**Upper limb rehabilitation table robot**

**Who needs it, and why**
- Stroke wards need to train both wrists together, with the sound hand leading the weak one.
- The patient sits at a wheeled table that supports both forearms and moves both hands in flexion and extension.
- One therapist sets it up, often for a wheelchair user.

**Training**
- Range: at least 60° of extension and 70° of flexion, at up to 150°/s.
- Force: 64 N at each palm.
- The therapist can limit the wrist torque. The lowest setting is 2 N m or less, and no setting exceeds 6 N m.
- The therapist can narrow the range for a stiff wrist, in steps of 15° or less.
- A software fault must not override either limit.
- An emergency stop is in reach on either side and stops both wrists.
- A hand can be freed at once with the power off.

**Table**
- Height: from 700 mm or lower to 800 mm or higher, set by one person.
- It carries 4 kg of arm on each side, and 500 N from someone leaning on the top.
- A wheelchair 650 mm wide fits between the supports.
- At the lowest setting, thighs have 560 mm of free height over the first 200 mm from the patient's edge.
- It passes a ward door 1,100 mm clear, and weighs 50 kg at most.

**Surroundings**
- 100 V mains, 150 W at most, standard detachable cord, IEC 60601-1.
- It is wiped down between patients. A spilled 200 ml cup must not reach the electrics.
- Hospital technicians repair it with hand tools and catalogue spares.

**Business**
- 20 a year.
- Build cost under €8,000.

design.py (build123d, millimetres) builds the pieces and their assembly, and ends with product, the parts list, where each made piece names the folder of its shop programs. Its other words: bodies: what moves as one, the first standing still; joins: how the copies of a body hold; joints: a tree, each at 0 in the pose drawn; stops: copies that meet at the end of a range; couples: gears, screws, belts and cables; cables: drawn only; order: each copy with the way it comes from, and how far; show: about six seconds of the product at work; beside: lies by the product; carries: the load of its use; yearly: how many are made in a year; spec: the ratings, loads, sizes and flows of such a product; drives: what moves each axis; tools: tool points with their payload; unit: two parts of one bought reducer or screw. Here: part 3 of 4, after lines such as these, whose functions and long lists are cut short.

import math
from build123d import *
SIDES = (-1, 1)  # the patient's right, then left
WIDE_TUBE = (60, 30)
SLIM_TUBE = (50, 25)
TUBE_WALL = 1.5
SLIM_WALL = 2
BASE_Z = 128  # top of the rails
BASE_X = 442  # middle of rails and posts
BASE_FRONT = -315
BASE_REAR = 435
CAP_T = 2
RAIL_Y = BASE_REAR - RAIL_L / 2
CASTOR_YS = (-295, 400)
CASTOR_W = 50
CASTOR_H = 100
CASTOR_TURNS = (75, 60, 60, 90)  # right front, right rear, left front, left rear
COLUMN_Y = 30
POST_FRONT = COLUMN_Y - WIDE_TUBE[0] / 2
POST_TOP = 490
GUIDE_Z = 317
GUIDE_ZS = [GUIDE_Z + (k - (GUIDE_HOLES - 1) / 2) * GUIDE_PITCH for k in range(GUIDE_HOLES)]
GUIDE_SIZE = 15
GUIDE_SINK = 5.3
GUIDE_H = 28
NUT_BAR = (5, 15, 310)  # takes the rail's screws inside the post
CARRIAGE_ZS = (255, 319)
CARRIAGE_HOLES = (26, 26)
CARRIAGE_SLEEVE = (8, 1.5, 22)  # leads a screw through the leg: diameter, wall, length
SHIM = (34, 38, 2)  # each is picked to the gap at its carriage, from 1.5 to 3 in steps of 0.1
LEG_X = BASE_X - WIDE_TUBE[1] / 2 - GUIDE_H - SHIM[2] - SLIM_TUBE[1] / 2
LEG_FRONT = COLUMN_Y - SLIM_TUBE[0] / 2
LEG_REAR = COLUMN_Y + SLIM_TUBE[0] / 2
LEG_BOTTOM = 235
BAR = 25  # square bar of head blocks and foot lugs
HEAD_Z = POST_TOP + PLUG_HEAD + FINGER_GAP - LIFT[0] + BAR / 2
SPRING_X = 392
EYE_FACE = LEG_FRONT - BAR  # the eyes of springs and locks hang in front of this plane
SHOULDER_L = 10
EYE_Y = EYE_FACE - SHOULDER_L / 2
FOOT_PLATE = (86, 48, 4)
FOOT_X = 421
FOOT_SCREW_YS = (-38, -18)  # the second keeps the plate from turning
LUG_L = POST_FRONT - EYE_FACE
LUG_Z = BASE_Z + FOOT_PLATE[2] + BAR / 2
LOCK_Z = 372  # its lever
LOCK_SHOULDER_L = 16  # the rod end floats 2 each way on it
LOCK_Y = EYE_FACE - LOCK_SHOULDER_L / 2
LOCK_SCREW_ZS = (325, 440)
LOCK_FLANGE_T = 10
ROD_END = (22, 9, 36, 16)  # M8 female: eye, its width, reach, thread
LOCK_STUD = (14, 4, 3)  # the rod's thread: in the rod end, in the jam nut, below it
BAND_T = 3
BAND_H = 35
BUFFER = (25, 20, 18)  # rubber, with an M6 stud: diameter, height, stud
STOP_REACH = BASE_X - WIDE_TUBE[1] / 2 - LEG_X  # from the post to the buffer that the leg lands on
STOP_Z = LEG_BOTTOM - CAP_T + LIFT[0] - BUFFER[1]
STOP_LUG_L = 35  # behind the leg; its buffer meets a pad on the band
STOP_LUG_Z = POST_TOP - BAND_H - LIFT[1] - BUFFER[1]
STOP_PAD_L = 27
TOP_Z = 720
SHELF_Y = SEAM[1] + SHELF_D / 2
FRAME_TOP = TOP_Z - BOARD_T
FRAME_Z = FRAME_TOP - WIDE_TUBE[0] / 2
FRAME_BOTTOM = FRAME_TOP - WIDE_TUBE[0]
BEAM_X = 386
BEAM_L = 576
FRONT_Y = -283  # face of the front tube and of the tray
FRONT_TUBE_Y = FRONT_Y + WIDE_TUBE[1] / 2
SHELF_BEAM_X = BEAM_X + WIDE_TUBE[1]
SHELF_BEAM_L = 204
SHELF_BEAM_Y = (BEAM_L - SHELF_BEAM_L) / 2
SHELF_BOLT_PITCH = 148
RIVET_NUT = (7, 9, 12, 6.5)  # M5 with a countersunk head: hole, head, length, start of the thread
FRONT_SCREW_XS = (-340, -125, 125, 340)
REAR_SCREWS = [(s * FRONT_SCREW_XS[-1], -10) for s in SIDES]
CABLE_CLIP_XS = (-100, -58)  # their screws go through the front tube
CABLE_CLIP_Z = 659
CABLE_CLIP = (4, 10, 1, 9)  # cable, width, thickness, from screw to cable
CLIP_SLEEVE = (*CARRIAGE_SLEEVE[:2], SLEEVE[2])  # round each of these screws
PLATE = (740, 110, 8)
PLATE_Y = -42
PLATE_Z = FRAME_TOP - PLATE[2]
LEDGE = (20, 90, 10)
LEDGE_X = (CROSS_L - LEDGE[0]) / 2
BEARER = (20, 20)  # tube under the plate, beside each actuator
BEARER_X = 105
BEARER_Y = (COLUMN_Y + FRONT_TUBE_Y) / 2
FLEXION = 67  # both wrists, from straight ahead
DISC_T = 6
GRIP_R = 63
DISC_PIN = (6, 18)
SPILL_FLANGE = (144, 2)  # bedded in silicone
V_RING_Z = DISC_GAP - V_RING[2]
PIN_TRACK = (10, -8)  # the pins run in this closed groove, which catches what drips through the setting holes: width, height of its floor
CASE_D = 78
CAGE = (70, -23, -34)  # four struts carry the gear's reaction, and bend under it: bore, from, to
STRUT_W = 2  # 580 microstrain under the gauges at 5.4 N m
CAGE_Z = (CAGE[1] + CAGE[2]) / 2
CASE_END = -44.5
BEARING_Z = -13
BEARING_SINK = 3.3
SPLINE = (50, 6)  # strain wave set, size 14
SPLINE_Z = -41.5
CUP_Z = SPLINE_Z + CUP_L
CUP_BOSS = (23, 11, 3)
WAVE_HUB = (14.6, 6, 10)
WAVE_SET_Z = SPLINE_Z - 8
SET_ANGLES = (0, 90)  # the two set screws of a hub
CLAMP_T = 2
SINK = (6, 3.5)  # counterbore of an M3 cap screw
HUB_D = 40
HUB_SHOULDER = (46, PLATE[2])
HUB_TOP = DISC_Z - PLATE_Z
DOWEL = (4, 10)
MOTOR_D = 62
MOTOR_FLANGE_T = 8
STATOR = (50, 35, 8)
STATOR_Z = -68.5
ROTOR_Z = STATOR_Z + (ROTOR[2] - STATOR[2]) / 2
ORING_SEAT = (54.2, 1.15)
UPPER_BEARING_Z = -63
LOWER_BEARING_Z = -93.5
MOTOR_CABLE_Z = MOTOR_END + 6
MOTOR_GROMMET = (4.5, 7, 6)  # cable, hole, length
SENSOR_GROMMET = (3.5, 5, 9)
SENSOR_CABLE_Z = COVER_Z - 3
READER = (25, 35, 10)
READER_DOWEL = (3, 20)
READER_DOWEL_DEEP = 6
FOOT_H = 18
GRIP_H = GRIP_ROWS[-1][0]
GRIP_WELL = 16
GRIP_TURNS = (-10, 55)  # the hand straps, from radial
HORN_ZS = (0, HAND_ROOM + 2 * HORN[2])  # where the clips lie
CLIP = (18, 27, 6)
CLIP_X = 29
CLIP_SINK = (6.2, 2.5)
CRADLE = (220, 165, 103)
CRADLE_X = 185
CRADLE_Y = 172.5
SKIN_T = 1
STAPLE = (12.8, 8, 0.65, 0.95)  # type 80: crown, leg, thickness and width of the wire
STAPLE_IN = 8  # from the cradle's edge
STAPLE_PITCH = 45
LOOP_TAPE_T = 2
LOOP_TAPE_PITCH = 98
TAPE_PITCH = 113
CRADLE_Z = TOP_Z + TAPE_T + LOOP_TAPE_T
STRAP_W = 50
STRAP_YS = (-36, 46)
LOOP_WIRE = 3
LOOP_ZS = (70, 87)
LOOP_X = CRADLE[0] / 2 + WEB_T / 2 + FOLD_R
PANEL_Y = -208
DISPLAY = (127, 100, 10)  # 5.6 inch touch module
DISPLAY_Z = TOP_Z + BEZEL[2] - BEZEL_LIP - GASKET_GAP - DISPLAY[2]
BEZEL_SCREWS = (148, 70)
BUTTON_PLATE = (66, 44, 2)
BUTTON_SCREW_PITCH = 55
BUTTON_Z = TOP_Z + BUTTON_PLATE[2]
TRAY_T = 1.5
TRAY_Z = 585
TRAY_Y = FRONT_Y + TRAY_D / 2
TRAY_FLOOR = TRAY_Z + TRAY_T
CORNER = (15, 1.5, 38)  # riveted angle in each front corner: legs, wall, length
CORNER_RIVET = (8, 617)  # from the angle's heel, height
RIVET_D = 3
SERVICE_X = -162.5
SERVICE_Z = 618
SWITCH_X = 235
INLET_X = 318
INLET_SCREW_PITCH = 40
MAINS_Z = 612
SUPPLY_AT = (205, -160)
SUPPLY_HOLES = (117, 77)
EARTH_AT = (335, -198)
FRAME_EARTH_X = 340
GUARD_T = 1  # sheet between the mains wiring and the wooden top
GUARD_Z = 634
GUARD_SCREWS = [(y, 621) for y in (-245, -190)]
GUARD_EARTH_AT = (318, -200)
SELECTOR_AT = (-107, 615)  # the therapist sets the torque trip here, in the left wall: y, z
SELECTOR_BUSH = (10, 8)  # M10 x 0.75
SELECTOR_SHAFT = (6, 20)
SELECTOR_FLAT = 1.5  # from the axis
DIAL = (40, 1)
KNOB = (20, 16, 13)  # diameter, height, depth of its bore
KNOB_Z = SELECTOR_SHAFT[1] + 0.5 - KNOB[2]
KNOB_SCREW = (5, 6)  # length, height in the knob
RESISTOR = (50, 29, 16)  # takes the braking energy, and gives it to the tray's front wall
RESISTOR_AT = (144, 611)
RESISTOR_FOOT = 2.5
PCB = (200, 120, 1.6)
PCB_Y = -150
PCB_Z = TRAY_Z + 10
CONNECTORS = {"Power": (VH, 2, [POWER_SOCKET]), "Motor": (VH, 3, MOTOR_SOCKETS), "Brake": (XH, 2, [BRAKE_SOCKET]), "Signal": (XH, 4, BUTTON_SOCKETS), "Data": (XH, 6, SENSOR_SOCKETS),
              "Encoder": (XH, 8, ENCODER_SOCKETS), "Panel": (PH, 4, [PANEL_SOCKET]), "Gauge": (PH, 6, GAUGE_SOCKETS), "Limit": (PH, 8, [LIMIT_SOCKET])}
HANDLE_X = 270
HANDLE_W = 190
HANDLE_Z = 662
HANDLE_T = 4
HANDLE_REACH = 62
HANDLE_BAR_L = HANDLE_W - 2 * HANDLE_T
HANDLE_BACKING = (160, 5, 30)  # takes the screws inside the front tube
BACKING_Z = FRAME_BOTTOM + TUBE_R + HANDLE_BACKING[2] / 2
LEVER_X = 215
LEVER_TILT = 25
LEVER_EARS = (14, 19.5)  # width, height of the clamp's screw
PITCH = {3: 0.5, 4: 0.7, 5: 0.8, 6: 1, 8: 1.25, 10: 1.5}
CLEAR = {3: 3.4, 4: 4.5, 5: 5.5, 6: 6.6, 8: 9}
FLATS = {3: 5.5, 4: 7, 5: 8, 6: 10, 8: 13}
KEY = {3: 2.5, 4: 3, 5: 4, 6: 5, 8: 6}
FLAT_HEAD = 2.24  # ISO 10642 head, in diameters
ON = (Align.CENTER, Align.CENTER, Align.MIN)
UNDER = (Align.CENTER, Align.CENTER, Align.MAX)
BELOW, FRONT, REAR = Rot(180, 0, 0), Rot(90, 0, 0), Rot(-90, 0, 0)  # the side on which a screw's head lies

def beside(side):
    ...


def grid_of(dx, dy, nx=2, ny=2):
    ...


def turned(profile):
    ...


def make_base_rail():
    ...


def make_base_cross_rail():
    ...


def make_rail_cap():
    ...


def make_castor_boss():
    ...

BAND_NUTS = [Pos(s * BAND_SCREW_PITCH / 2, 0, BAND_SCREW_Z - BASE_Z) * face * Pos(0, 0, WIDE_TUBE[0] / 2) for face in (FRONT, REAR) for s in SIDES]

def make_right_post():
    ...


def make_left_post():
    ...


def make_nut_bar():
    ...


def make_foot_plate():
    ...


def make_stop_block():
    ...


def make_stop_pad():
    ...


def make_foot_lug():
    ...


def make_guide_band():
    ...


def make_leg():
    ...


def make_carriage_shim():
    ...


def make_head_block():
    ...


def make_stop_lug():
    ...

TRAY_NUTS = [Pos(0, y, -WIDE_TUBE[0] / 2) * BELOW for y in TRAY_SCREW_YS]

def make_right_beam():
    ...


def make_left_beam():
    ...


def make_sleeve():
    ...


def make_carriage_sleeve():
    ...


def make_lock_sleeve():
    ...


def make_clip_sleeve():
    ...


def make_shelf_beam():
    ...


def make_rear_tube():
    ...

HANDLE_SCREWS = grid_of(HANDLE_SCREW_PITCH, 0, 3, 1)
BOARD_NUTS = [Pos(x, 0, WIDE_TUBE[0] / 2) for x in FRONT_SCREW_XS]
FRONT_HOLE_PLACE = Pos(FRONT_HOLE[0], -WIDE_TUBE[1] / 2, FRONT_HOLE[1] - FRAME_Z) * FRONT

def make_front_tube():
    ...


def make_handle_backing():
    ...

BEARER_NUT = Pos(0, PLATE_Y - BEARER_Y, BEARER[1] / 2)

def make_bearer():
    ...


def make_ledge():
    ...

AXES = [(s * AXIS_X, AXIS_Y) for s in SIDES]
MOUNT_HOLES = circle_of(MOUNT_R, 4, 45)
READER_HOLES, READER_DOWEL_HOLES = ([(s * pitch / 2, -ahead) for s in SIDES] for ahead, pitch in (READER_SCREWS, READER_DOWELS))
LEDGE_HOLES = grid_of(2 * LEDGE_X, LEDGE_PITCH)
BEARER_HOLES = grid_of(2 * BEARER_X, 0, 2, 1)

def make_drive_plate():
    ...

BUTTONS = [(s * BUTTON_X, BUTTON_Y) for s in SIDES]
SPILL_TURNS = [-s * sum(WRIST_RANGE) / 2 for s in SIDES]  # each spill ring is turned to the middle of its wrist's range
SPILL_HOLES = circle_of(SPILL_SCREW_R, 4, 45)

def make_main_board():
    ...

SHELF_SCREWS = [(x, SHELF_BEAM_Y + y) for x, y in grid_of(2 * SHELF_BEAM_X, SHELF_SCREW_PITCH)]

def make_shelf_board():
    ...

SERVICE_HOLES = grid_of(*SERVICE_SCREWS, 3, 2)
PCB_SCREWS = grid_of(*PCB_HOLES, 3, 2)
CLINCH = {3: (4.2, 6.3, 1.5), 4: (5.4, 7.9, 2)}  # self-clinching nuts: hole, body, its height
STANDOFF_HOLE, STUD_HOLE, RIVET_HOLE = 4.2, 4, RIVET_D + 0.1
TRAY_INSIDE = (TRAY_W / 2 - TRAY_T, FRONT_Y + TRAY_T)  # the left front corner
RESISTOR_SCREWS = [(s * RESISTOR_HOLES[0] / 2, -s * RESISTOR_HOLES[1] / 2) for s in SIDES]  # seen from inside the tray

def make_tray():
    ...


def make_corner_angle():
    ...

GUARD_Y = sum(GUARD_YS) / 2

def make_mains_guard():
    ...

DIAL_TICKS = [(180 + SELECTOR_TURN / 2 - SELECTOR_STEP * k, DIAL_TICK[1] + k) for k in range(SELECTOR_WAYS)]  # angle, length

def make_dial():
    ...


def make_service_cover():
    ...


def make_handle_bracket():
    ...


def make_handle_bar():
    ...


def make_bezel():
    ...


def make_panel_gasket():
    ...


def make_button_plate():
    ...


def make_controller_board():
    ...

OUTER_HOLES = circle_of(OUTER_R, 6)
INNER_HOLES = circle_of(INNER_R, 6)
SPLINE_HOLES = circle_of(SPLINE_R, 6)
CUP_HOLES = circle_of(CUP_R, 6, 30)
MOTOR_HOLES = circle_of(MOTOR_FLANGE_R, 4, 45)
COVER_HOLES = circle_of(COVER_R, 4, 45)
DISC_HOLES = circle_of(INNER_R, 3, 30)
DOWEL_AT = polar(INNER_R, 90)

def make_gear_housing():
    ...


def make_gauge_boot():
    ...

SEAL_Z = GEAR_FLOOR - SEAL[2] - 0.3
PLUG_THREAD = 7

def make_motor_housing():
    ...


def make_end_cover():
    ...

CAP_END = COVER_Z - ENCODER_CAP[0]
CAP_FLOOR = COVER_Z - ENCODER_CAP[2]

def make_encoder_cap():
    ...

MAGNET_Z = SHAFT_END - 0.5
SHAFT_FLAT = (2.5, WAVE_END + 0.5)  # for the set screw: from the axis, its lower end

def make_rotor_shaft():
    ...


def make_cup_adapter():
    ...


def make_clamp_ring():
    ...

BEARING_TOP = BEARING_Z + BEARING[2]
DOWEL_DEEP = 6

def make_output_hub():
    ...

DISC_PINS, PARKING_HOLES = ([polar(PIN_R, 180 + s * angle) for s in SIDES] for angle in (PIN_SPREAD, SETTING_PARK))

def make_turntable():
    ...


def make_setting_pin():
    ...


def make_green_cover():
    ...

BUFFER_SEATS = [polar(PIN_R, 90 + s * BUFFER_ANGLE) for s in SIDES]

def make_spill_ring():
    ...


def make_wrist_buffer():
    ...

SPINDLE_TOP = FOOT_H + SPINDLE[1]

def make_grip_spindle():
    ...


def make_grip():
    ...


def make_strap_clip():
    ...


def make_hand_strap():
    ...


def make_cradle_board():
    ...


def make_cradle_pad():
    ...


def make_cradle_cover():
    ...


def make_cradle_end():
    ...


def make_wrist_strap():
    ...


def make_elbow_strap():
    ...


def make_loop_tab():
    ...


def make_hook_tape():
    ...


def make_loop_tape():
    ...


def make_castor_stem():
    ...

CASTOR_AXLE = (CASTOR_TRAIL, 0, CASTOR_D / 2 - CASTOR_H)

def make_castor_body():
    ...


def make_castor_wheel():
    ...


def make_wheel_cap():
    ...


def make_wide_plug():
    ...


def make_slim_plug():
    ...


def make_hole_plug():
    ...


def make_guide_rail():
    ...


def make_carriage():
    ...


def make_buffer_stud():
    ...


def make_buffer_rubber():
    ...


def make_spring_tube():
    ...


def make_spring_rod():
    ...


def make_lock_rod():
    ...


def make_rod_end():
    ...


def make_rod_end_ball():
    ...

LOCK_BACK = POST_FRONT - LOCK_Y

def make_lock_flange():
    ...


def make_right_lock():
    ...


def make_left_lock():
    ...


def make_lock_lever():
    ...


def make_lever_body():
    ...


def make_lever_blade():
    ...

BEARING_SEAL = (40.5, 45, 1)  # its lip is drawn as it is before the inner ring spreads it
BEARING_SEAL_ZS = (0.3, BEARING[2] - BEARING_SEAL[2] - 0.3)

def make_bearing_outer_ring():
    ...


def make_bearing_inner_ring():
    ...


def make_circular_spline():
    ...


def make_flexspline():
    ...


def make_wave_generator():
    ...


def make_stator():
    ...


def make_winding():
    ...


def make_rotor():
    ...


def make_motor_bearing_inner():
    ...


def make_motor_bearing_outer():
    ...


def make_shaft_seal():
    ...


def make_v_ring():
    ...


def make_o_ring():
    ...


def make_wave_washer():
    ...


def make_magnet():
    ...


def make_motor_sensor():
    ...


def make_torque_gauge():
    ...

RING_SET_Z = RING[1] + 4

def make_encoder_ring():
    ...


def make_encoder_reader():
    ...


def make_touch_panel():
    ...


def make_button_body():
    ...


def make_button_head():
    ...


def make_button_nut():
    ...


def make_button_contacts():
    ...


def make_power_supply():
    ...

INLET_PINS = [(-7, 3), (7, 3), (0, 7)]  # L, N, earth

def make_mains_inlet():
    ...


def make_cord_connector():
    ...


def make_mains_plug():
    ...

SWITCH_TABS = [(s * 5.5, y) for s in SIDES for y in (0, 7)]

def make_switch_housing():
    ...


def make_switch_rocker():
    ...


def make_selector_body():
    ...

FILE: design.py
def make_selector_shaft():
    d, end = SELECTOR_SHAFT
    with BuildPart() as shaft:  # its flat faces -x
        add(turned([(0, -SELECTOR_BUSH[1] / 2), (d, -SELECTOR_BUSH[1] / 2), (d, end, 0.5), (0, end)]))
        with Locations((-SELECTOR_FLAT, 0, end)):
            Box(d, d, end / 2, align=(Align.MAX, Align.CENTER, Align.MAX), mode=Mode.SUBTRACT)
    return shaft.part


def make_selector_nut():
    with BuildPart() as made:  # with its washer
        Cylinder(8, 0.5, align=ON)
        with BuildSketch(Plane.XY.offset(0.5)):
            RegularPolygon(7, 6, major_radius=False)
        extrude(amount=2)
        Hole(SELECTOR_BUSH[0] / 2)
    return made.part


def make_knob():
    (d, high, deep), bore = KNOB, SELECTOR_SHAFT[0] + 0.06
    with BuildPart() as knob:  # its mark points to +x
        add(turned([(14, 0), (d, 0), (d, high, 0.6), (0, high), (0, deep), (bore, deep), (bore, 2.5), (14, 2.5)]))
        with BuildSketch(Plane.XY.offset(1.5)):  # knurl
            with PolarLocations(d / 2, 48, 180 / 48):
                Rectangle(0.5, 0.5, rotation=45)
        extrude(amount=high - 4, mode=Mode.SUBTRACT)
        with Locations(Pos(-d / 2, 0, KNOB_SCREW[1]) * beside(-1)):
            Hole(1.5, d / 2)  # M3
        with Locations((d / 2, 0, high)):
            Box(0.6 * d, 0.8, 0.6, mode=Mode.SUBTRACT)
    return knob.part


RECEPTACLE_L = 17


def make_tab_receptacle():
    with BuildPart() as receptacle:  # for a 4.8 x 0.8 tab, which comes in from z = 0; the wire leaves below
        with BuildSketch():
            RectangleRounded(7, 3.8, 1)
        extrude(amount=-9)
        with Locations((0, 0, -9)):
            Cylinder(1.9, RECEPTACLE_L - 9, align=UNDER)
        Box(4.8, 0.8, 8, align=UNDER, mode=Mode.SUBTRACT)
    return receptacle.part


RESISTOR_TAG = RESISTOR[0] / 2 + 10


def make_brake_resistor():
    long, wide, high = RESISTOR
    with BuildPart() as resistor:
        Box(long, 14, high, align=ON)
        fillet(resistor.edges().filter_by(Axis.X).group_by(Axis.Z)[-1], 3)
        with Locations(*[(x, math.copysign(wide / 4, y)) for x, y in RESISTOR_SCREWS]):  # feet
            Box(10, wide / 2, RESISTOR_FOOT, align=ON)
        with Locations(*RESISTOR_SCREWS):
            Hole(CLEAR[3] / 2)
        with Locations(Pos(0, 0, high / 2) * beside(1)):  # solder tags
            Cylinder(1, 2 * RESISTOR_TAG)
    return resistor.part


def make_cable_clip():
    d, wide, thick, reach = CABLE_CLIP
    with BuildPart() as clip:  # its screw is the z axis, and the cable runs along x
        with BuildSketch(Plane.YZ):
            with Locations((reach, 0)):
                Rectangle(reach + wide / 2, 2 * thick, align=(Align.MAX, Align.MIN))
            with Locations((reach, d / 2 + thick)):
                Circle(d / 2 + thick)
                Circle(d / 2, mode=Mode.SUBTRACT)
        extrude(amount=wide / 2, both=True)
        Hole(CLEAR[4] / 2)
    return clip.part


def make_staple():
    crown, leg, thick, wide = STAPLE
    with BuildPart() as staple:  # its crown lies on z = 0
        with BuildSketch(Plane.XZ):
            with Locations((0, thick)):
                Rectangle(crown, leg, align=(Align.CENTER, Align.MAX))
            Rectangle(crown - 2 * thick, leg, align=(Align.CENTER, Align.MAX), mode=Mode.SUBTRACT)
        extrude(amount=wide / 2, both=True)
    return staple.part


def make_ring_terminal():
    with BuildPart() as terminal:
        with BuildSketch():
            Circle(4)
            Rectangle(8, 2.8, align=(Align.MIN, Align.CENTER))
            Circle(2.15, mode=Mode.SUBTRACT)
        extrude(amount=0.75)
        with Locations(Pos(7, 0, 1.65) * beside(1)):
            Cylinder(2.15, 10, align=ON)
    return terminal.part


PLUG_RISE = 4


def jst_socket(ways, pitch, wide, high):
    with BuildPart() as socket:
        Box((ways + 1) * pitch, wide, high, align=ON)
        with Locations((0, 0, 1.5)):
            Box((ways + 1) * pitch - 1.6, wide - 1.6, high, align=ON, mode=Mode.SUBTRACT)
            with Locations((0, -wide / 2)):  # keyway
                Box(1.2, 2, high, align=ON, mode=Mode.SUBTRACT)
    return socket.part


def jst_plug(ways, pitch, wide, high):
    with BuildPart() as plug:
        with Locations((0, 0, 1.5)):
            Box((ways + 1) * pitch - 1.6, wide - 1.6, high + PLUG_RISE - 1.5, align=ON)
            with Locations((0, 0.9 - wide / 2)):  # key
                Box(1, 1.6, high - 1.5, align=ON)
    return plug.part


def make_strap_loop():
    half, high = (STRAP_W + LOOP_WIRE + 0.6) / 2, LOOP_ZS[1] - LOOP_ZS[0]
    with BuildPart() as loop:  # its lower wire lies on the y axis
        with BuildLine(Plane.YZ):
            FilletPolyline((-half, 0), (half, 0), (half, high), (-half, high), radius=LOOP_WIRE, close=True)
        with BuildSketch(Plane.XZ):
            Circle(LOOP_WIRE / 2)
        sweep()
    return loop.part


def make_grip_plug():
    return turned([(0, 1.5), (GRIP_WELL + 3, 1.5, 0.8), (GRIP_WELL + 3, 0), (GRIP_WELL + 0.6, 0), (GRIP_WELL + 0.6, -7, 0.8), (GRIP_WELL - 3, -7), (GRIP_WELL - 3, 0), (0, 0)])


def grommet(cable_d, hole_d, length):
    return turned([(cable_d, -length), (hole_d + 0.3, -length, 0.5), (hole_d + 0.3, 0), (hole_d + 3, 0), (hole_d + 3, 1.5, 0.5), (cable_d, 1.5)])


def make_motor_grommet():
    return grommet(*MOTOR_GROMMET)


def make_sensor_grommet():
    return grommet(*SENSOR_GROMMET)


def make_rivet_nut():
    body, head, length, neck = RIVET_NUT
    return turned([(5, -length), (body, -length, 0.4), (body, (body - head) / 2), (head, 0), (5.6, 0), (5.6, -neck), (5, -neck)])  # drawn before its neck is folded


def make_wood_insert():
    return turned([(5, -10), (10, -10, 1), (10, 0), (5.6, 0), (5.6, -3.5), (5, -3.5)])


# ---------------------------------------------------------------- fasteners: the head bears on z = 0


def screw(d, length, head, key, deep):
    with BuildPart() as made:
        add(turned([(0, -length), (d, -length, 0.1 * d), *head, (0, head[-1][1])]))
        with BuildSketch(Plane.XY.offset(head[-1][1])):
            RegularPolygon(key / 2, 6, major_radius=False)
        extrude(amount=-deep, mode=Mode.SUBTRACT)
    return made.part


def cap_screw(d, length):
    head = {3: 5.5, 4: 7, 5: 8.5, 6: 10, 8: 13}[d]
    return screw(d, length, [(d, 0), (head, 0), (head, d, 0.1 * d)], KEY[d], 0.55 * d)


def button_screw(d, length):
    head = {3: 5.7, 4: 7.6, 5: 9.5, 6: 10.5}[d]
    return screw(d, length, [(d, 0), (head, 0), (head, 0.08 * d), (0.8 * head, 0.35 * d), (0.45 * head, 0.55 * d)], 0.6 * d, 0.35 * d)


def flat_screw(d, length):
    return screw(d, length, [(d, (1 - FLAT_HEAD) * d / 2), (FLAT_HEAD * d, 0)], 0.6 * d, 0.4 * d)


def set_screw(d, length):
    return screw(d, length, [(d, 0)], d / 2, d / 2)


def pan_screw(d, length):
    return screw(d, length, [(d, 0), (1.87 * d, 0), (1.87 * d, 0.4 * d), (1.1 * d, 0.8 * d)], 0.5 * d, 0.4 * d)


def wood_screw(d, length):
    return screw(d, length, [(d, -d / 2), (2 * d, 0)], 0.5 * d, 0.3 * d)


def shoulder_screw(length):
    return screw(6, 11, [(6, -2.6), (4.6, -2.6), (4.6, 0), (8, 0, 0.2), (8, length), (13, length), (13, length + 5.5, 0.5)], 4, 3.3)


def make_rivet():
    grip = TRAY_T + CORNER[1]
    return turned([(0, 1.8), (3.6, 1.2), (5.3, 0), (RIVET_D, 0), (RIVET_D, -grip), (5.3, -grip), (3.6, -grip - 1.2), (0, -grip - 1.8)])


TOOTHED_T = 0.5


def make_toothed_washer():
    with BuildPart() as washer:  # drawn pressed flat
        add(ring_of(4.3, 8, TOOTHED_T))
        with PolarLocations(4, 11):
            Box(2, 0.5, TOOTHED_T, align=ON, mode=Mode.SUBTRACT)
    return washer.part


def nut(d, high, collar=0):
    with BuildPart() as made:
        with BuildSketch():
            RegularPolygon(FLATS[d] / 2, 6, major_radius=False)
        extrude(amount=high)
        Cylinder(0.47 * FLATS[d], high + collar, align=ON)
        Hole(d / 2)
    return made.part


def ring_of(bore, outside, high):
    return turned([(bore, 0), (outside, 0), (outside, high), (bore, high)])


def dowel(d, length):
    return turned([(0, 0), (d, 0, 0.1 * d), (d, length, 0.1 * d), (0, length)])


def make_weld_stud():
    return turned([(0, 0), (5.5, 0), (5.5, 1, 0.25), (4, 1), (4, 12, 0.4), (0, 12)])


def clinch(d):
    hole, body, high = CLINCH[d]
    return turned([(d, -0.9), (hole, -0.9), (hole, 0), (body, 0), (body, high), (d, high)])


# ---------------------------------------------------------------- places

CASTORS = [Pos(s * BASE_X, y, CASTOR_H) for s in SIDES for y in CASTOR_YS]
SWIVELS = [place * Rot(0, 0, turn) for place, turn in zip(CASTORS, CASTOR_TURNS)]
WHEELS = [place * Pos(*CASTOR_AXLE) * face * Pos(0, 0, CASTOR_W / 2) for place in SWIVELS for face in (FRONT, REAR)]
COLUMNS = [Pos(s * BASE_X, COLUMN_Y) * Rot(0, 0, 90 + 90 * s) for s in SIDES]  # +x points inward
GUIDES = [place * Pos(WIDE_TUBE[1] / 2, 0) for place in COLUMNS]
CARRIAGES = [place * Pos(0, 0, z) * beside(1) * Rot(0, 0, turn) for place in GUIDES for z, turn in zip(CARRIAGE_ZS, (0, 180))]  # the nipples point away from each other

CARRIAGE_SCREWS = [place * Pos(x, y, GUIDE_H + SHIM[2] + SLIM_WALL) for place in CARRIAGES for x, y in grid_of(*CARRIAGE_HOLES)]
LOWER_BUFFERS = [place * Pos(STOP_REACH, 0, STOP_Z) for place in GUIDES]
UPPER_BUFFERS = [Pos(s * LEG_X, LEG_REAR + STOP_LUG_L - BUFFER[0] / 2, STOP_LUG_Z) for s in SIDES]
FOOT_SCREWS = [Pos(s * BASE_X, y, BASE_Z) for s in SIDES for y in FOOT_SCREW_YS]
LOCKS = [Pos(s * BASE_X, LOCK_Y, LOCK_Z) for s in SIDES]
ROD_ENDS = [Pos(s * BASE_X, LOCK_Y, HEAD_Z) for s in SIDES]
LOCK_SCREWS = [Pos(s * BASE_X, POST_FRONT, z) * REAR for s in SIDES for z in LOCK_SCREW_ZS]
BAND_SCREWS = [Pos(s * BASE_X, COLUMN_Y, BASE_Z) * place for s in SIDES for place in BAND_NUTS]
TRAY_SCREWS = [Pos(s * BEAM_X, 0, FRAME_Z) * place for s in SIDES for place in TRAY_NUTS]
BEARERS = [Pos(s * BEARER_X, BEARER_Y, PLATE_Z - BEARER[1] / 2) for s in SIDES]
SHELF_BOLTS = [Pos(s * (BEAM_X + SHELF_BEAM_X) / 2, SHELF_BEAM_Y + k * SHELF_BOLT_PITCH / 2, FRAME_Z) * beside(s) for s in SIDES for k in SIDES]  # +z points outward
ACTUATORS = [Pos(x, y, PLATE_Z) for x, y in AXES]
# Both half bridges lie on their struts' front flanks, so that the motor's heat and side forces cancel
GAUGES = [(s * (CAGE[0] + CASE_D) / 4, -STRUT_W / 2) for s in SIDES]
WRISTS = [place * Rot(0, 0, -90 - s * FLEXION) for s, place in zip(SIDES, ACTUATORS)]
DISCS = [place * Pos(0, 0, HUB_TOP) for place in WRISTS]
SPILL_RINGS = [Pos(x, y, TOP_Z) * Rot(0, 0, turn) for (x, y), turn in zip(AXES, SPILL_TURNS)]
SPINDLES = [place * Pos(GRIP_R, 0, DISC_T) for place in DISCS]
GRIPS = [place * Pos(0, 0, FOOT_H) * Rot(0, 0, turn) for place, turn in zip(SPINDLES, GRIP_TURNS)]
CLIPS = [Pos(CLIP_X, 0, HORN_ZS[1]), Pos(CLIP_X, 0, HORN_ZS[0]) * BELOW]
CRADLES = [Pos(s * CRADLE_X, CRADLE_Y, CRADLE_Z) for s in SIDES]
LOOPS = [place * Pos(0, y, LOOP_ZS[0]) * Rot(0, 0, turn) * Pos(LOOP_X, 0) for place in CRADLES for y in STRAP_YS for turn in (180, 0)]
STAPLES = [Pos(x, y, -SKIN_T) * Rot(0, 0, turn) * BELOW for turn, spots in (
    (90, grid_of(CRADLE[0] - 2 * STAPLE_IN, STAPLE_PITCH, 2, 3)), (0, grid_of(STAPLE_PITCH, CRADLE[1] - 2 * STAPLE_IN, 5, 2))) for x, y in spots]
CABLE_CLIPS = [Pos(x, FRONT_Y + WIDE_TUBE[1], CABLE_CLIP_Z) * REAR for x in CABLE_CLIP_XS]
CORNERS = [Pos(s * TRAY_INSIDE[0], TRAY_INSIDE[1], CORNER_RIVET[1]) * Rot(0, 0, 45 + 45 * s) for s in SIDES]
RIVETS = [place * leg * Pos(0, 0, TRAY_T) for place in CORNERS for leg in (Pos(CORNER_RIVET[0], 0) * FRONT, Pos(0, CORNER_RIVET[0]) * beside(-1))]
GUARD_NUTS = [Pos(TRAY_INSIDE[0] - GUARD_T, y, z) * beside(-1) for y, z in GUARD_SCREWS]
RESISTOR_PLACE = Pos(RESISTOR_AT[0], TRAY_INSIDE[1], RESISTOR_AT[1]) * REAR
STOP_BUTTONS = [Pos(x, y, BUTTON_Z) for x, y in BUTTONS]
LEVER = Pos(LEVER_X, FRONT_Y - HANDLE_REACH, HANDLE_Z) * Rot(-LEVER_TILT, 0, 0)
SERVICE_PLACE = Pos(SERVICE_X, FRONT_Y, SERVICE_Z) * FRONT
INLET = Pos(INLET_X, FRONT_Y, MAINS_Z) * FRONT
SWITCH = Pos(SWITCH_X, FRONT_Y, MAINS_Z) * FRONT
RECEPTACLES = [INLET * Pos(x, y, -24) * Rot(0, 0, 90) for x, y in INLET_PINS] + [SWITCH * Pos(x, y, -12.5) for x, y in SWITCH_TABS]
SELECTOR = Pos(TRAY_INSIDE[0], *SELECTOR_AT) * beside(1)
POINTER = SELECTOR * Rot(0, 0, DIAL_TICKS[0][0])  # at the lowest trip
SUPPLY_PLACE = Pos(*SUPPLY_AT, TRAY_FLOOR)
EARTH_STUD, GUARD_STUD, FRAME_STUD = Pos(*EARTH_AT, TRAY_FLOOR), Pos(*GUARD_EARTH_AT, GUARD_Z), Pos(FRAME_EARTH_X, FRONT_Y + WIDE_TUBE[1] + 1, FRAME_Z) * REAR
NUT_H, LUG_T = 3.2, 0.75
# The inlet's earth wire has a nut of its own; over it lie the wires to the power supply, the guard and the frame. Each nut has a toothed washer, and the first on each stud bites into bare metal.
EARTH_STAGE = TOOTHED_T + NUT_H + LUG_T
EARTH_WASHERS = [EARTH_STUD * Pos(0, 0, z) for z in (0, EARTH_STAGE, 2 * EARTH_STAGE + 2 * LUG_T)] + [stud * Pos(0, 0, z) for stud in (GUARD_STUD, FRAME_STUD) for z in (0, EARTH_STAGE)]
EARTH_NUTS = [place * Pos(0, 0, TOOTHED_T) for place in EARTH_WASHERS]
EARTH_LUGS = [EARTH_NUTS[k] * Pos(0, 0, NUT_H + j * LUG_T) * Rot(0, 0, turn) for k, j, turn in ((0, 0, -90), (1, 0, 150), (1, 1, 110), (1, 2, 70), (3, 0, 90), (5, 0, 90))]
PCB_TOP = Pos(0, PCB_Y, PCB_Z + PCB[2])
WALL_PLUG = Pos(905, -265, 13.5) * Rot(0, 0, -25) * FRONT * beside(-1)


def on_board(x, y, turn):
    return PCB_TOP * Pos(x, y) * Rot(0, 0, turn)


def connectors(kind, half):
    family, ways, places = CONNECTORS[kind]
    return put([on_board(*at) for at in places], half(ways, *family))


def around(places, spots, z=0, turn=Location()):
    return [place * Pos(x, y, z) * turn for place in places for x, y in spots]


def put(places, piece):
    return [place * piece for place in places]


if __name__ == "__main__":
    wide_plug, tube_cap, spring_pin, magnet = make_wide_plug(), make_rail_cap(), shoulder_screw(SHOULDER_L), make_magnet()
    clip, winding, rivet_nut, clinch_nut, hole_plug = make_strap_clip(), make_winding(), make_rivet_nut(), clinch(4), make_hole_plug()
    axis = [(0, 0)]
    assembly = Compound(children=[
        *put([Pos(s * BASE_X, RAIL_Y, BASE_Z - SLIM_TUBE[1] / 2) for s in SIDES], make_base_rail()),  # Base rail
        Pos(0, BASE_FRONT + SLIM_TUBE[0] / 2, BASE_Z - SLIM_TUBE[1] / 2) * make_base_cross_rail(),  # Base cross rail-1
        *put([Pos(s * BASE_X, BASE_FRONT + CAP_T, BASE_Z - SLIM_TUBE[1] / 2) * FRONT for s in SIDES], tube_cap),  # Rail cap
        *put([Pos(s * BASE_X, BASE_REAR, BASE_Z - SLIM_TUBE[1] / 2) * REAR for s in SIDES], make_slim_plug()),  # Rail plug
        *put(CASTORS, make_castor_boss()),  # Castor boss
        *put(CASTORS, make_castor_stem()),  # Castor stem
        *put(SWIVELS, make_castor_body()),  # Castor body
        *put(WHEELS, make_castor_wheel()),  # Castor wheel
        *put(WHEELS, make_wheel_cap()),  # Wheel cap
        COLUMNS[0] * Pos(0, 0, BASE_Z) * make_right_post(),  # Right post-1
        COLUMNS[1] * Pos(0, 0, BASE_Z) * make_left_post(),  # Left post-1
        *put(around(GUIDES, [(-TUBE_WALL - NUT_BAR[0] / 2, 0)], GUIDE_Z), make_nut_bar()),  # Nut bar
        *put(around(GUIDES, axis, STOP_Z), make_stop_block()),  # Stop block
        *put(UPPER_BUFFERS, make_stop_lug()),  # Stop lug
        *put([Pos(s * LEG_X, POST_FRONT + WIDE_TUBE[0] + BAND_T + STOP_PAD_L / 2, POST_TOP - BAND_H) for s in SIDES], make_stop_pad()),  # Stop pad
        *put(LOWER_BUFFERS + UPPER_BUFFERS, make_buffer_stud()),  # Buffer stud
        *put(LOWER_BUFFERS + UPPER_BUFFERS, make_buffer_rubber()),  # Buffer
        *put(around(COLUMNS, axis, POST_TOP, Rot(0, 0, 90)), wide_plug),  # Post plug
        *put([Pos(s * FOOT_X, POST_FRONT - FOOT_PLATE[1] / 2, BASE_Z + FOOT_PLATE[2] * (1 - s) / 2) * Rot(0, 90 - 90 * s, 0) for s in SIDES], make_foot_plate()),  # Foot plate
        *put(FOOT_SCREWS, rivet_nut),  # Foot nut
        *put(around(FOOT_SCREWS, axis, FOOT_PLATE[2]), cap_screw(5, 16)),  # Foot screw
        *put([Pos(s * SPRING_X, EYE_FACE + LUG_L / 2, LUG_Z) for s in SIDES], make_foot_lug()),  # Foot lug
        *put(around(GUIDES, axis, GUIDE_Z, beside(1)), make_guide_rail()),  # Guide rail
        *put([place * Pos(GUIDE_SIZE - GUIDE_SINK, 0, z) * beside(1) for place in GUIDES for z in GUIDE_ZS], cap_screw(4, 16)),  # Guide screw
        *put(CARRIAGES, make_carriage()),  # Carriage
        *put([Pos(s * (LEG_X + SLIM_TUBE[1] / 2), COLUMN_Y, z) * beside(s) for s in SIDES for z in CARRIAGE_ZS], make_carriage_shim()),  # Carriage shim
        *put(CARRIAGE_SCREWS, make_carriage_sleeve()),  # Carriage sleeve
        *put(around(CARRIAGE_SCREWS, axis, CARRIAGE_SLEEVE[2]), cap_screw(4, 30)),  # Carriage screw
        *put(around(COLUMNS, axis, POST_TOP), make_guide_band()),  # Guide band
        *put(BAND_SCREWS, rivet_nut),  # Band nut
        *put(around(BAND_SCREWS, axis, BAND_T), button_screw(5, 16)),  # Band screw
        LOCKS[0] * make_right_lock(),  # Right lock-1
        LOCKS[1] * make_left_lock(),  # Left lock-1
        *put(LOCKS, make_lock_lever()),  # Lock lever
        *put(LOCKS, make_lock_flange()),  # Lock flange
        *put(ROD_ENDS, make_lock_rod()),  # Lock rod
        *put(ROD_ENDS, make_rod_end()),  # Rod end
        *put(ROD_ENDS, make_rod_end_ball()),  # Rod end ball
        *put(around(ROD_ENDS, axis, -ROD_END[2], BELOW), nut(8, LOCK_STUD[1])),  # Jam nut
        *put([Pos(s * BASE_X, EYE_FACE, HEAD_Z) * FRONT for s in SIDES], shoulder_screw(LOCK_SHOULDER_L)),  # Lock pin
        *put(around(LOCK_SCREWS, axis, TUBE_WALL), make_lock_sleeve()),  # Lock sleeve
        *put(around(LOCK_SCREWS, axis, WIDE_TUBE[0]), cap_screw(6, 70)),  # Lock screw
        *put([Pos(s * SPRING_X, EYE_Y, HEAD_Z) for s in SIDES], make_spring_tube()),  # Gas spring tube
        *put([Pos(s * SPRING_X, EYE_Y, LUG_Z) * BELOW for s in SIDES], make_spring_rod()),  # Gas spring rod
        *put([Pos(s * SPRING_X, EYE_FACE, LUG_Z) * FRONT for s in SIDES], spring_pin),  # Foot pin
        *put([Pos(s * SPRING_X, EYE_FACE, HEAD_Z) * FRONT for s in SIDES], spring_pin),  # Head pin
        *put([Pos(s * LEG_X, COLUMN_Y, LEG_BOTTOM) * Rot(0, 0, 90 + 90 * s) for s in SIDES], make_leg()),  # Leg
        *put([Pos(s * LEG_X, COLUMN_Y, LEG_BOTTOM) * Rot(0, 0, 90) * BELOW for s in SIDES], tube_cap),  # Leg cap
        *put([Pos(s * (BASE_X + SPRING_X) / 2, LEG_FRONT - BAR / 2, HEAD_Z) for s in SIDES], make_head_block()),  # Head block
        Pos(-BEAM_X, 0, FRAME_Z) * make_right_beam(),  # Right beam-1
        Pos(BEAM_X, 0, FRAME_Z) * make_left_beam(),  # Left beam-1
        Pos(0, FRONT_TUBE_Y, FRAME_Z) * make_front_tube(),  # Front tube-1
        *put([Pos(0, FRONT_TUBE_Y, FRAME_Z) * place for place in BOARD_NUTS], rivet_nut),  # Board nut
        Pos(0, FRONT_TUBE_Y, FRAME_Z) * FRONT_HOLE_PLACE * hole_plug,  # Front hole plug-1
        Pos(HANDLE_X, FRONT_Y + TUBE_WALL + HANDLE_BACKING[1] / 2, BACKING_Z) * make_handle_backing(),  # Handle backing-1
        FRAME_STUD * Pos(0, 0, -1) * make_weld_stud(),  # Frame stud-1
        *put(around(CABLE_CLIPS, axis, -CLIP_SLEEVE[2]), make_clip_sleeve()),  # Clip sleeve
        *put(CABLE_CLIPS, make_cable_clip()),  # Cable clip
        *put(around(CABLE_CLIPS, axis, -WIDE_TUBE[1], BELOW), button_screw(4, 40)),  # Cable clip screw
        *put(around(CABLE_CLIPS, axis, 2 * CABLE_CLIP[2]), nut(4, NUT_H, 1.8)),  # Cable clip nut
        *put(BEARERS, make_bearer()),  # Bearer
        *put([place * BEARER_NUT for place in BEARERS], rivet_nut),  # Bearer nut
        *put(TRAY_SCREWS, rivet_nut),  # Tray nut
        Pos(0, COLUMN_Y, FRAME_Z) * make_rear_tube(),  # Rear tube-1
        *put([Pos(s * LEDGE_X, PLATE_Y, PLATE_Z - LEDGE[2] / 2) for s in SIDES], make_ledge()),  # Ledge
        *put([Pos(s * SHELF_BEAM_X, SHELF_BEAM_Y, FRAME_Z) * Rot(0, 0, 90 - 90 * s) for s in SIDES], make_shelf_beam()),  # Shelf beam
        *put([place * end * Pos(0, 0, TUBE_WALL) for end in (Location(), BELOW) for place in SHELF_BOLTS], make_sleeve()),  # Sleeve
        *put([Pos(s * x, y, FRAME_Z) * FRONT * Rot(0, 0, 90) for s in SIDES for x, y in ((BEAM_X, -BEAM_L / 2), (SHELF_BEAM_X, BEAM_L / 2 - SHELF_BEAM_L))], wide_plug),  # Front plug
        *put([Pos(s * x, BEAM_L / 2, FRAME_Z) * REAR * Rot(0, 0, 90) for s in SIDES for x in (BEAM_X, SHELF_BEAM_X)], wide_plug),  # Rear plug
        *put(around(SHELF_BOLTS, axis, WIDE_TUBE[1]), cap_screw(8, 70)),  # Shelf bolt
        *put(around(SHELF_BOLTS, axis, -WIDE_TUBE[1], BELOW), nut(8, 6.8, 2.4)),  # Shelf nut
        Pos(0, SHELF_Y, TOP_Z) * make_shelf_board(),  # Shelf board-1
        *put(around([Location()], SHELF_SCREWS, FRAME_TOP, BELOW), make_wood_insert()),  # Shelf insert
        *put(around([Location()], SHELF_SCREWS, FRAME_TOP - TUBE_WALL, BELOW), cap_screw(5, 12)),  # Shelf screw
        *put(around([Location()], SHELF_SCREWS, FRAME_BOTTOM, BELOW), hole_plug),  # Shelf hole plug
        Pos(0, 0, TOP_Z) * make_main_board(),  # Main board-1
        *put([Pos(x, FRONT_TUBE_Y, TOP_Z) for x in FRONT_SCREW_XS], flat_screw(5, 30)),  # Board screw
        *put(around([Location()], REAR_SCREWS, TOP_Z), flat_screw(5, 25)),  # Rear board screw
        Pos(0, PLATE_Y, FRAME_TOP) * make_drive_plate(),  # Drive plate-1
        *put(around([Pos(0, PLATE_Y)], LEDGE_HOLES, FRAME_TOP), flat_screw(6, 16)),  # Plate screw
        *put(around([Pos(0, PLATE_Y)], BEARER_HOLES, FRAME_TOP), flat_screw(5, 20)),  # Bearer screw
        *put(around(ACTUATORS, MOUNT_HOLES, PLATE[2]), flat_screw(4, 16)),  # Mount screw
        *put(ACTUATORS, make_gear_housing()),  # Gear housing
        *put(around(ACTUATORS, GAUGES, CAGE_Z), make_torque_gauge()),  # Torque gauge
        *put(around(ACTUATORS, axis, CAGE_Z), make_gauge_boot()),  # Gauge boot
        *put(around(ACTUATORS, axis, BEARING_Z), make_bearing_outer_ring()),  # Output bearing outer
        *put(around(WRISTS, axis, BEARING_Z), make_bearing_inner_ring()),  # Output bearing inner
        *put([place * Pos(0, 0, BEARING_Z + z) for place in ACTUATORS for z in BEARING_SEAL_ZS], ring_of(*BEARING_SEAL)),  # Output bearing seal
        *put(around(ACTUATORS, OUTER_HOLES, BEARING_TOP - BEARING_SINK), cap_screw(3, 16)),  # Bearing screw
        *put(WRISTS, make_cup_adapter()),  # Cup adapter
        *put(around(WRISTS, INNER_HOLES, CUP_Z + 1 + SINK[1], BELOW), cap_screw(3, 10)),  # Adapter screw
        *put(around(WRISTS, axis, SPLINE_Z), make_flexspline()),  # Flexspline
        *put(around(WRISTS, axis, CUP_Z - CUP_BOSS[2] - CLAMP_T), make_clamp_ring()),  # Clamp ring
        *put(around(WRISTS, CUP_HOLES, CUP_Z - CUP_BOSS[2] - CLAMP_T, BELOW), cap_screw(3, 10)),  # Cup screw
        *put(around(ACTUATORS, axis, SPLINE_Z), make_circular_spline()),  # Circular spline
        *put(around(ACTUATORS, SPLINE_HOLES, SPLINE_Z - SPLINE[1], BELOW), cap_screw(3, 12)),  # Spline screw
        *put(around(ACTUATORS, axis, SPLINE_Z), make_wave_generator()),  # Wave generator
        *put([place * Rot(0, 0, a) * Pos(r + 4, 0, WAVE_SET_Z) * beside(1) for place in ACTUATORS for a, r in zip(SET_ANGLES, (SHAFT_FLAT[0], WAVE_HUB[1] / 2))], set_screw(3, 4)),  # Wave set screw
        *put(around(ACTUATORS, axis, SPLINE_Z), ring_of(3.2, 9, 0.8)),  # Shaft washer
        *put(around(ACTUATORS, axis, SPLINE_Z + 0.8), cap_screw(3, 6)),  # Shaft screw
        *put(ACTUATORS, make_motor_housing()),  # Motor housing
        *put(around(ACTUATORS, axis, SEAL_Z), make_shaft_seal()),  # Shaft seal
        *put(around(ACTUATORS, axis, CASE_END - ORING_SEAT[1] / 2), make_o_ring()),  # Housing O-ring
        *put(around(ACTUATORS, [(CASE_D / 2, 0)], WAVE_SET_Z, beside(1)), set_screw(4, PLUG_THREAD - 1)),  # Port plug
        *put(around(ACTUATORS, MOTOR_HOLES, CASE_END - MOTOR_FLANGE_T, BELOW), cap_screw(3, 14)),  # Motor screw
        *put(around(ACTUATORS, axis, STATOR_Z), make_stator()),  # Stator
        *put([place * end for place in ACTUATORS for end in (Pos(0, 0, STATOR_Z), Pos(0, 0, STATOR_Z - STATOR[2]) * BELOW)], winding),  # Winding
        *put(around(ACTUATORS, axis, ROTOR_Z), make_rotor()),  # Rotor
        *put(ACTUATORS, make_rotor_shaft()),  # Rotor shaft
        *put([place * Pos(0, 0, z) for place in ACTUATORS for z in (UPPER_BEARING_Z, LOWER_BEARING_Z)], make_motor_bearing_inner()),  # Motor bearing inner
        *put([place * Pos(0, 0, z) for place in ACTUATORS for z in (UPPER_BEARING_Z, LOWER_BEARING_Z)], make_motor_bearing_outer()),  # Motor bearing outer
        *put(around(ACTUATORS, axis, LOWER_BEARING_Z - 1), make_wave_washer()),  # Wave washer
        *put(around(ACTUATORS, axis, MAGNET_Z), magnet),  # Sensor magnet
        *put(ACTUATORS, make_end_cover()),  # End cover
        *put(ACTUATORS, make_encoder_cap()),  # Encoder cap
        *put(around(ACTUATORS, axis, CAP_FLOOR), make_motor_sensor()),  # Motor sensor
        *put(around(ACTUATORS, COVER_HOLES, CAP_END, BELOW), button_screw(3, 25)),  # Cap screw
        *put(around(ACTUATORS, [(0, -MOTOR_D / 2)], MOTOR_CABLE_Z, FRONT), make_motor_grommet()),  # Motor grommet
        *put(around(ACTUATORS, [(0, -MOTOR_D / 2)], SENSOR_CABLE_Z, FRONT), make_sensor_grommet()),  # Sensor grommet
        *put(WRISTS, make_output_hub()),  # Output hub
        *put(around(WRISTS, INNER_HOLES, HUB_TOP - SINK[1]), cap_screw(3, 30)),  # Hub screw
        *put(around(WRISTS, [DOWEL_AT], HUB_TOP - DOWEL_DEEP), dowel(*DOWEL)),  # Hub dowel
        *put(around(WRISTS, axis, HUB_SHOULDER[1]), make_encoder_ring()),  # Encoder ring
        *put([place * Rot(0, 0, a) * Pos(HUB_D / 2 + 5, 0, HUB_SHOULDER[1] + RING_SET_Z) * beside(1) for place in WRISTS for a in SET_ANGLES], set_screw(4, 5)),  # Ring set screw
        *put(around(ACTUATORS, axis, PLATE[2]), make_encoder_reader()),  # Encoder reader
        *put(around(ACTUATORS, READER_HOLES, PLATE[2] + READER[2] - 3.2), cap_screw(3, 20)),  # Reader screw
        *put(around(ACTUATORS, READER_DOWEL_HOLES, -READER_DOWEL_DEEP), dowel(*READER_DOWEL)),  # Reader dowel
        *put(SPILL_RINGS, make_spill_ring()),  # Spill ring
        *put(around(SPILL_RINGS, SPILL_HOLES, SPILL_FLANGE[1]), wood_screw(3, 12)),  # Spill ring screw
        *put(around(SPILL_RINGS, axis, V_RING_Z), make_v_ring()),  # V-ring
        *put(around(SPILL_RINGS, BUFFER_SEATS, PIN_TRACK[1]), make_wrist_buffer()),  # Wrist buffer
        *put(DISCS, make_turntable()),  # Turntable
        *put(around(DISCS, DISC_HOLES, DISC_T), flat_screw(4, 16)),  # Turntable screw
        *put(around(DISCS, DISC_PINS, DISC_T - DISC_PIN[1]), dowel(*DISC_PIN)),  # Turntable pin
        *put(around(DISCS, PARKING_HOLES, DISC_T), make_setting_pin()),  # Setting pin
        *put(around(DISCS, axis, DISC_T), make_green_cover()),  # Green cover
        *put(around(DISCS, DISC_HOLES, DISC_T), magnet),  # Cover magnet
        *put(SPINDLES, make_grip_spindle()),  # Grip spindle
        *put(around(SPINDLES, axis, -DISC_T, BELOW), flat_screw(6, 16)),  # Spindle screw
        *put(around(SPINDLES, axis, SPINDLE_TOP), ring_of(5.3, 15, 1.2)),  # Grip washer
        *put(around(SPINDLES, axis, SPINDLE_TOP + 1.2), cap_screw(5, 10)),  # Grip screw
        *put(GRIPS, make_grip()),  # Grip
        *put(around(GRIPS, axis, GRIP_H), make_grip_plug()),  # Grip plug
        *put(GRIPS, make_hand_strap()),  # Hand strap
        *put([place * CLIPS[0] for place in GRIPS], clip),  # Upper clip
        *put([place * CLIPS[1] for place in GRIPS], clip),  # Lower clip
        *put([place * end * Pos(0, 0, CLIP[2] - CLIP_SINK[1]) for place in GRIPS for end in CLIPS], pan_screw(2.9, 9.5)),  # Clip screw
        *put([Pos(0, CRADLE_Y + k * TAPE_PITCH / 2, TOP_Z) for k in SIDES], make_hook_tape()),  # Hook tape
        *put(around(CRADLES, grid_of(0, LOOP_TAPE_PITCH, 1, 2), -LOOP_TAPE_T), make_loop_tape()),  # Loop tape
        *put(CRADLES, make_cradle_board()),  # Cradle board
        *put(CRADLES, make_cradle_pad()),  # Cradle pad
        *put(CRADLES, make_cradle_cover()),  # Cradle cover
        *put([place * Rot(0, 0, turn) for place in CRADLES for turn in (180, 0)], make_cradle_end()),  # Cradle end
        *put([place * spot for place in CRADLES for spot in STAPLES], make_staple()),  # Staple
        *put(LOOPS, make_loop_tab()),  # Loop tab
        *put(LOOPS, make_strap_loop()),  # Strap loop
        *put(around(CRADLES, [(0, STRAP_YS[0])]), make_wrist_strap()),  # Wrist strap
        *put(around(CRADLES, [(0, STRAP_YS[1])]), make_elbow_strap()),  # Elbow strap
        Pos(0, PANEL_Y, DISPLAY_Z) * make_touch_panel(),  # Touch panel-1
        Pos(0, PANEL_Y, DISPLAY_Z + DISPLAY[2]) * make_panel_gasket(),  # Panel gasket-1
        Pos(0, PANEL_Y, TOP_Z) * make_bezel(),  # Bezel-1
        *put(around([Pos(0, PANEL_Y)], grid_of(*BEZEL_SCREWS), FRAME_TOP - 0.8), ring_of(3.2, 9, 0.8)),  # Bezel washer
        *put(around([Pos(0, PANEL_Y)], grid_of(*BEZEL_SCREWS), FRAME_TOP - 0.8, BELOW), cap_screw(3, 20)),  # Bezel screw
        *put(around([Location()], BUTTONS, TOP_Z), make_button_plate()),  # Button plate
        *put(around(STOP_BUTTONS, grid_of(BUTTON_SCREW_PITCH, 0, 2, 1)), wood_screw(3, 12)),  # Button screw
        *put(STOP_BUTTONS, make_button_body()),  # Button body
        *put(STOP_BUTTONS, make_button_head()),  # Button head
        *put(around(STOP_BUTTONS, axis, -BUTTON_PLATE[2]), make_button_nut()),  # Button nut
        *put(STOP_BUTTONS, make_button_contacts()),  # Button contacts
        Pos(0, TRAY_Y, TRAY_Z) * make_tray(),  # Tray-1
        *put(around(TRAY_SCREWS, axis, TRAY_T), button_screw(5, 16)),  # Tray screw
        SERVICE_PLACE * make_service_cover(),  # Service cover-1
        *put(around([SERVICE_PLACE], SERVICE_HOLES, TRAY_T), button_screw(4, 6)),  # Service screw
        *put(around([SERVICE_PLACE], SERVICE_HOLES, -TRAY_T, BELOW), clinch_nut),  # Clinch nut
        *put(CORNERS, make_corner_angle()),  # Corner angle
        *put(RIVETS, make_rivet()),  # Corner rivet
        Pos(0, GUARD_Y) * make_mains_guard(),  # Mains guard-1
        *put(GUARD_NUTS, clinch_nut),  # Guard nut
        *put(around(GUARD_NUTS, axis, -GUARD_T - TRAY_T, BELOW), button_screw(4, 6)),  # Guard screw
        RESISTOR_PLACE * make_brake_resistor(),  # Brake resistor-1
        *put(around([RESISTOR_PLACE], RESISTOR_SCREWS, RESISTOR_FOOT), cap_screw(3, 6)),  # Resistor screw
        *put(around([RESISTOR_PLACE], RESISTOR_SCREWS, -TRAY_T, BELOW), clinch(3)),  # Resistor nut
        SUPPLY_PLACE * make_power_supply(),  # Power supply-1
        *put(around([SUPPLY_PLACE], grid_of(*SUPPLY_HOLES), -TRAY_T, BELOW), ring_of(3.2, 7, 0.5)),  # Supply washer
        *put(around([SUPPLY_PLACE], grid_of(*SUPPLY_HOLES), -TRAY_T - 0.5, BELOW), pan_screw(3, 4)),  # Supply screw
        INLET * make_mains_inlet(),  # Mains inlet-1
        *put(around([INLET], grid_of(INLET_SCREW_PITCH, 0, 2, 1), 3), flat_screw(3, 10)),  # Inlet screw

        *put(around([INLET], grid_of(INLET_SCREW_PITCH, 0, 2, 1), -TRAY_T, BELOW), nut(3, 2.4, 1.6)),  # Inlet nut
        INLET * make_cord_connector(),  # Cord connector-1
        WALL_PLUG * make_mains_plug(),  # Mains plug-1
        SWITCH * make_switch_housing(),  # Mains switch-1
        SWITCH * make_switch_rocker(),  # Switch rocker-1
        *put(RECEPTACLES, make_tab_receptacle()),  # Tab receptacle
        SELECTOR * make_selector_body(),  # Selector body-1
        POINTER * make_selector_shaft(),  # Selector shaft-1
        SELECTOR * Pos(0, 0, TRAY_T) * make_dial(),  # Dial-1
        SELECTOR * Pos(0, 0, TRAY_T + DIAL[1]) * make_selector_nut(),  # Selector nut-1
        POINTER * Pos(0, 0, KNOB_Z) * make_knob(),  # Knob-1
        POINTER * Pos(-SELECTOR_FLAT - KNOB_SCREW[0], 0, KNOB_Z + KNOB_SCREW[1]) * beside(-1) * set_screw(3, KNOB_SCREW[0]),  # Knob screw-1
        Pos(*EARTH_AT, TRAY_Z) * dowel(STUD_HOLE, 18),  # Earth stud-1
        GUARD_STUD * Pos(0, 0, -GUARD_T) * dowel(STUD_HOLE, 12),  # Guard stud-1
        *put(EARTH_WASHERS, make_toothed_washer()),  # Earth washer
        *put(EARTH_NUTS, nut(4, NUT_H)),  # Earth nut
        *put(EARTH_LUGS, make_ring_terminal()),  # Earth lug
        *put(around([Pos(0, PCB_Y)], PCB_SCREWS, TRAY_Z), ring_of(3, STANDOFF_HOLE, PCB_Z - TRAY_Z)),  # Standoff
        Pos(0, PCB_Y, PCB_Z) * make_controller_board(),  # Controller board-1
        *put(around([PCB_TOP], PCB_SCREWS), pan_screw(3, 6)),  # Controller screw
        *connectors("Power", jst_socket),  # Power socket
        *connectors("Power", jst_plug),  # Power plug
        *connectors("Motor", jst_socket),  # Motor socket
        *connectors("Motor", jst_plug),  # Motor plug
        *connectors("Brake", jst_socket),  # Brake socket
        *connectors("Brake", jst_plug),  # Brake plug
        *connectors("Signal", jst_socket),  # Signal socket
        *connectors("Signal", jst_plug),  # Signal plug
        *connectors("Data", jst_socket),  # Data socket
        *connectors("Data", jst_plug),  # Data plug
        *connectors("Encoder", jst_socket),  # Encoder socket
        *connectors("Encoder", jst_plug),  # Encoder plug
        *connectors("Panel", jst_socket),  # Panel socket
        *connectors("Panel", jst_plug),  # Panel plug
        *connectors("Gauge", jst_socket),  # Gauge socket
        *connectors("Gauge", jst_plug),  # Gauge plug
        *connectors("Limit", jst_socket),  # Limit socket
        *connectors("Limit", jst_plug),  # Limit plug
        Pos(HANDLE_X, FRONT_Y, HANDLE_Z) * make_handle_bracket(),  # Handle bracket-1
        *put(around([Pos(HANDLE_X, FRONT_Y, HANDLE_Z) * FRONT], HANDLE_SCREWS, HANDLE_T), button_screw(5, 12)),  # Handle screw
        Pos(HANDLE_X - HANDLE_BAR_L / 2, FRONT_Y - HANDLE_REACH, HANDLE_Z) * beside(1) * make_handle_bar(),  # Handle bar-1
        *put([Pos(HANDLE_X + s * HANDLE_W / 2, FRONT_Y - HANDLE_REACH, HANDLE_Z) * beside(s) for s in SIDES], button_screw(6, 16)),  # Bar screw
        LEVER * make_lever_body(),  # Lever body-1
        LEVER * make_lever_blade(),  # Lever blade-1
        LEVER * Pos(0, -LEVER_EARS[0] / 2, LEVER_EARS[1]) * FRONT * cap_screw(5, 16),  # Lever screw-1
    ])

# ---------------------------------------------------------------- product

HANDS = ("right", "left")


def copies(name, count):
    return [f"{name}-{k + 1}" for k in range(count)]


def share(k, *items):
    """The copies that the k-th unit takes; an item is a name, or a name and how many each unit has."""
    counted = [(item, 1) if isinstance(item, str) else item for item in items]
    return [f"{name}-{k * each + j + 1}" for name, each in counted for j in range(each)]


def pairs(how, first, second, count, each=1):
    """Joins of every copy of the first to its copy of the second, which takes so many each."""
    return [[f"{first}-{k + 1}", f"{second}-{k // each + 1}", how] for k in range(count)]


def point(place, *at):
    return [round(v, 3) for v in (place * Pos(*at)).position]


def way(place, *along):
    return [round(v, 5) for v in (place * Pos(*along)).position - place.position]


def made(name, material, finish, **words):
    return {name: {"folder": name.lower().replace(" ", "_"), "material": material, "finish": finish, **words}}


def unit(bought, **parts):
    """The parts of one bought unit, each (finish, material, grams) and its threads."""
    return {name.replace("_", " "): {"bought": bought, "finish": finish, "material": material, "grams": grams, **({"threads": threads} if threads else {})}
            for name, (finish, material, grams, *threads) in parts.items()}


def thread(d, start, end, male=False, pitch=None):
    return {"male": male, "d": d, "pitch": pitch or PITCH[d], "from": list(start), "to": list(end)}


def tapped_at(d, spots, top, bottom):
    return [thread(d, (x, y, top), (x, y, bottom)) for x, y in spots]


def step(names, source=None, travel=40, **words):
    names = [names] if isinstance(names, str) else names
    return {"put": names, **({"from": list(source), "travel": travel} if source else {}), **words}


def group(name, steps, source, travel):
    return [{"group": name, "steps": steps}, step("@" + name, source, travel)]


def cable(d, finish, *legs):
    """Legs are (body, point, point, ...); a point with six numbers has its direction, the others follow their neighbours."""
    spots = [(body, spot) for body, *points in legs for spot in points]
    through = []
    for k, (body, spot) in enumerate(spots):
        here, before, after = (Vector(*spots[min(max(j, 0), len(spots) - 1)][1][:3]) for j in (k, k - 1, k + 1))
        heading = Vector(*spot[3:]) if len(spot) == 6 else sum(((b - a).normalized() for a, b in ((before, here), (here, after)) if a != b), Vector())
        through.append([body, list(spot[:3]), [round(v, 4) for v in heading.normalized()]])
    return {"d": d, "finish": finish, "through": through}


UP, DOWN, AHEAD, BEHIND, RIGHT, LEFT = (0, 0, 1), (0, 0, -1), (0, -1, 0), (0, 1, 0), (-1, 0, 0), (1, 0, 0)
STAINLESS, BRIGHT, ALLOY, SHEET_ALLOY = "stainless steel 304", "polished stainless steel", "aluminium 6061-T6", "aluminium 5052-H32"
BLACK, WOOD = "black plastic", "#e0a458 wood"
LOCK_THREADS = [thread(6, (0, LOCK_BACK, z - LOCK_Z), (0, LOCK_BACK - LOCK_FLANGE_T, z - LOCK_Z)) for z in LOCK_SCREW_ZS]
SHOULDER_THREAD = thread(6, (0, 0, -2.6), (0, 0, -11), male=True)
SHOULDER_SCREW = ("zinc steel", "alloy steel 42CrMo4", 12, SHOULDER_THREAD)
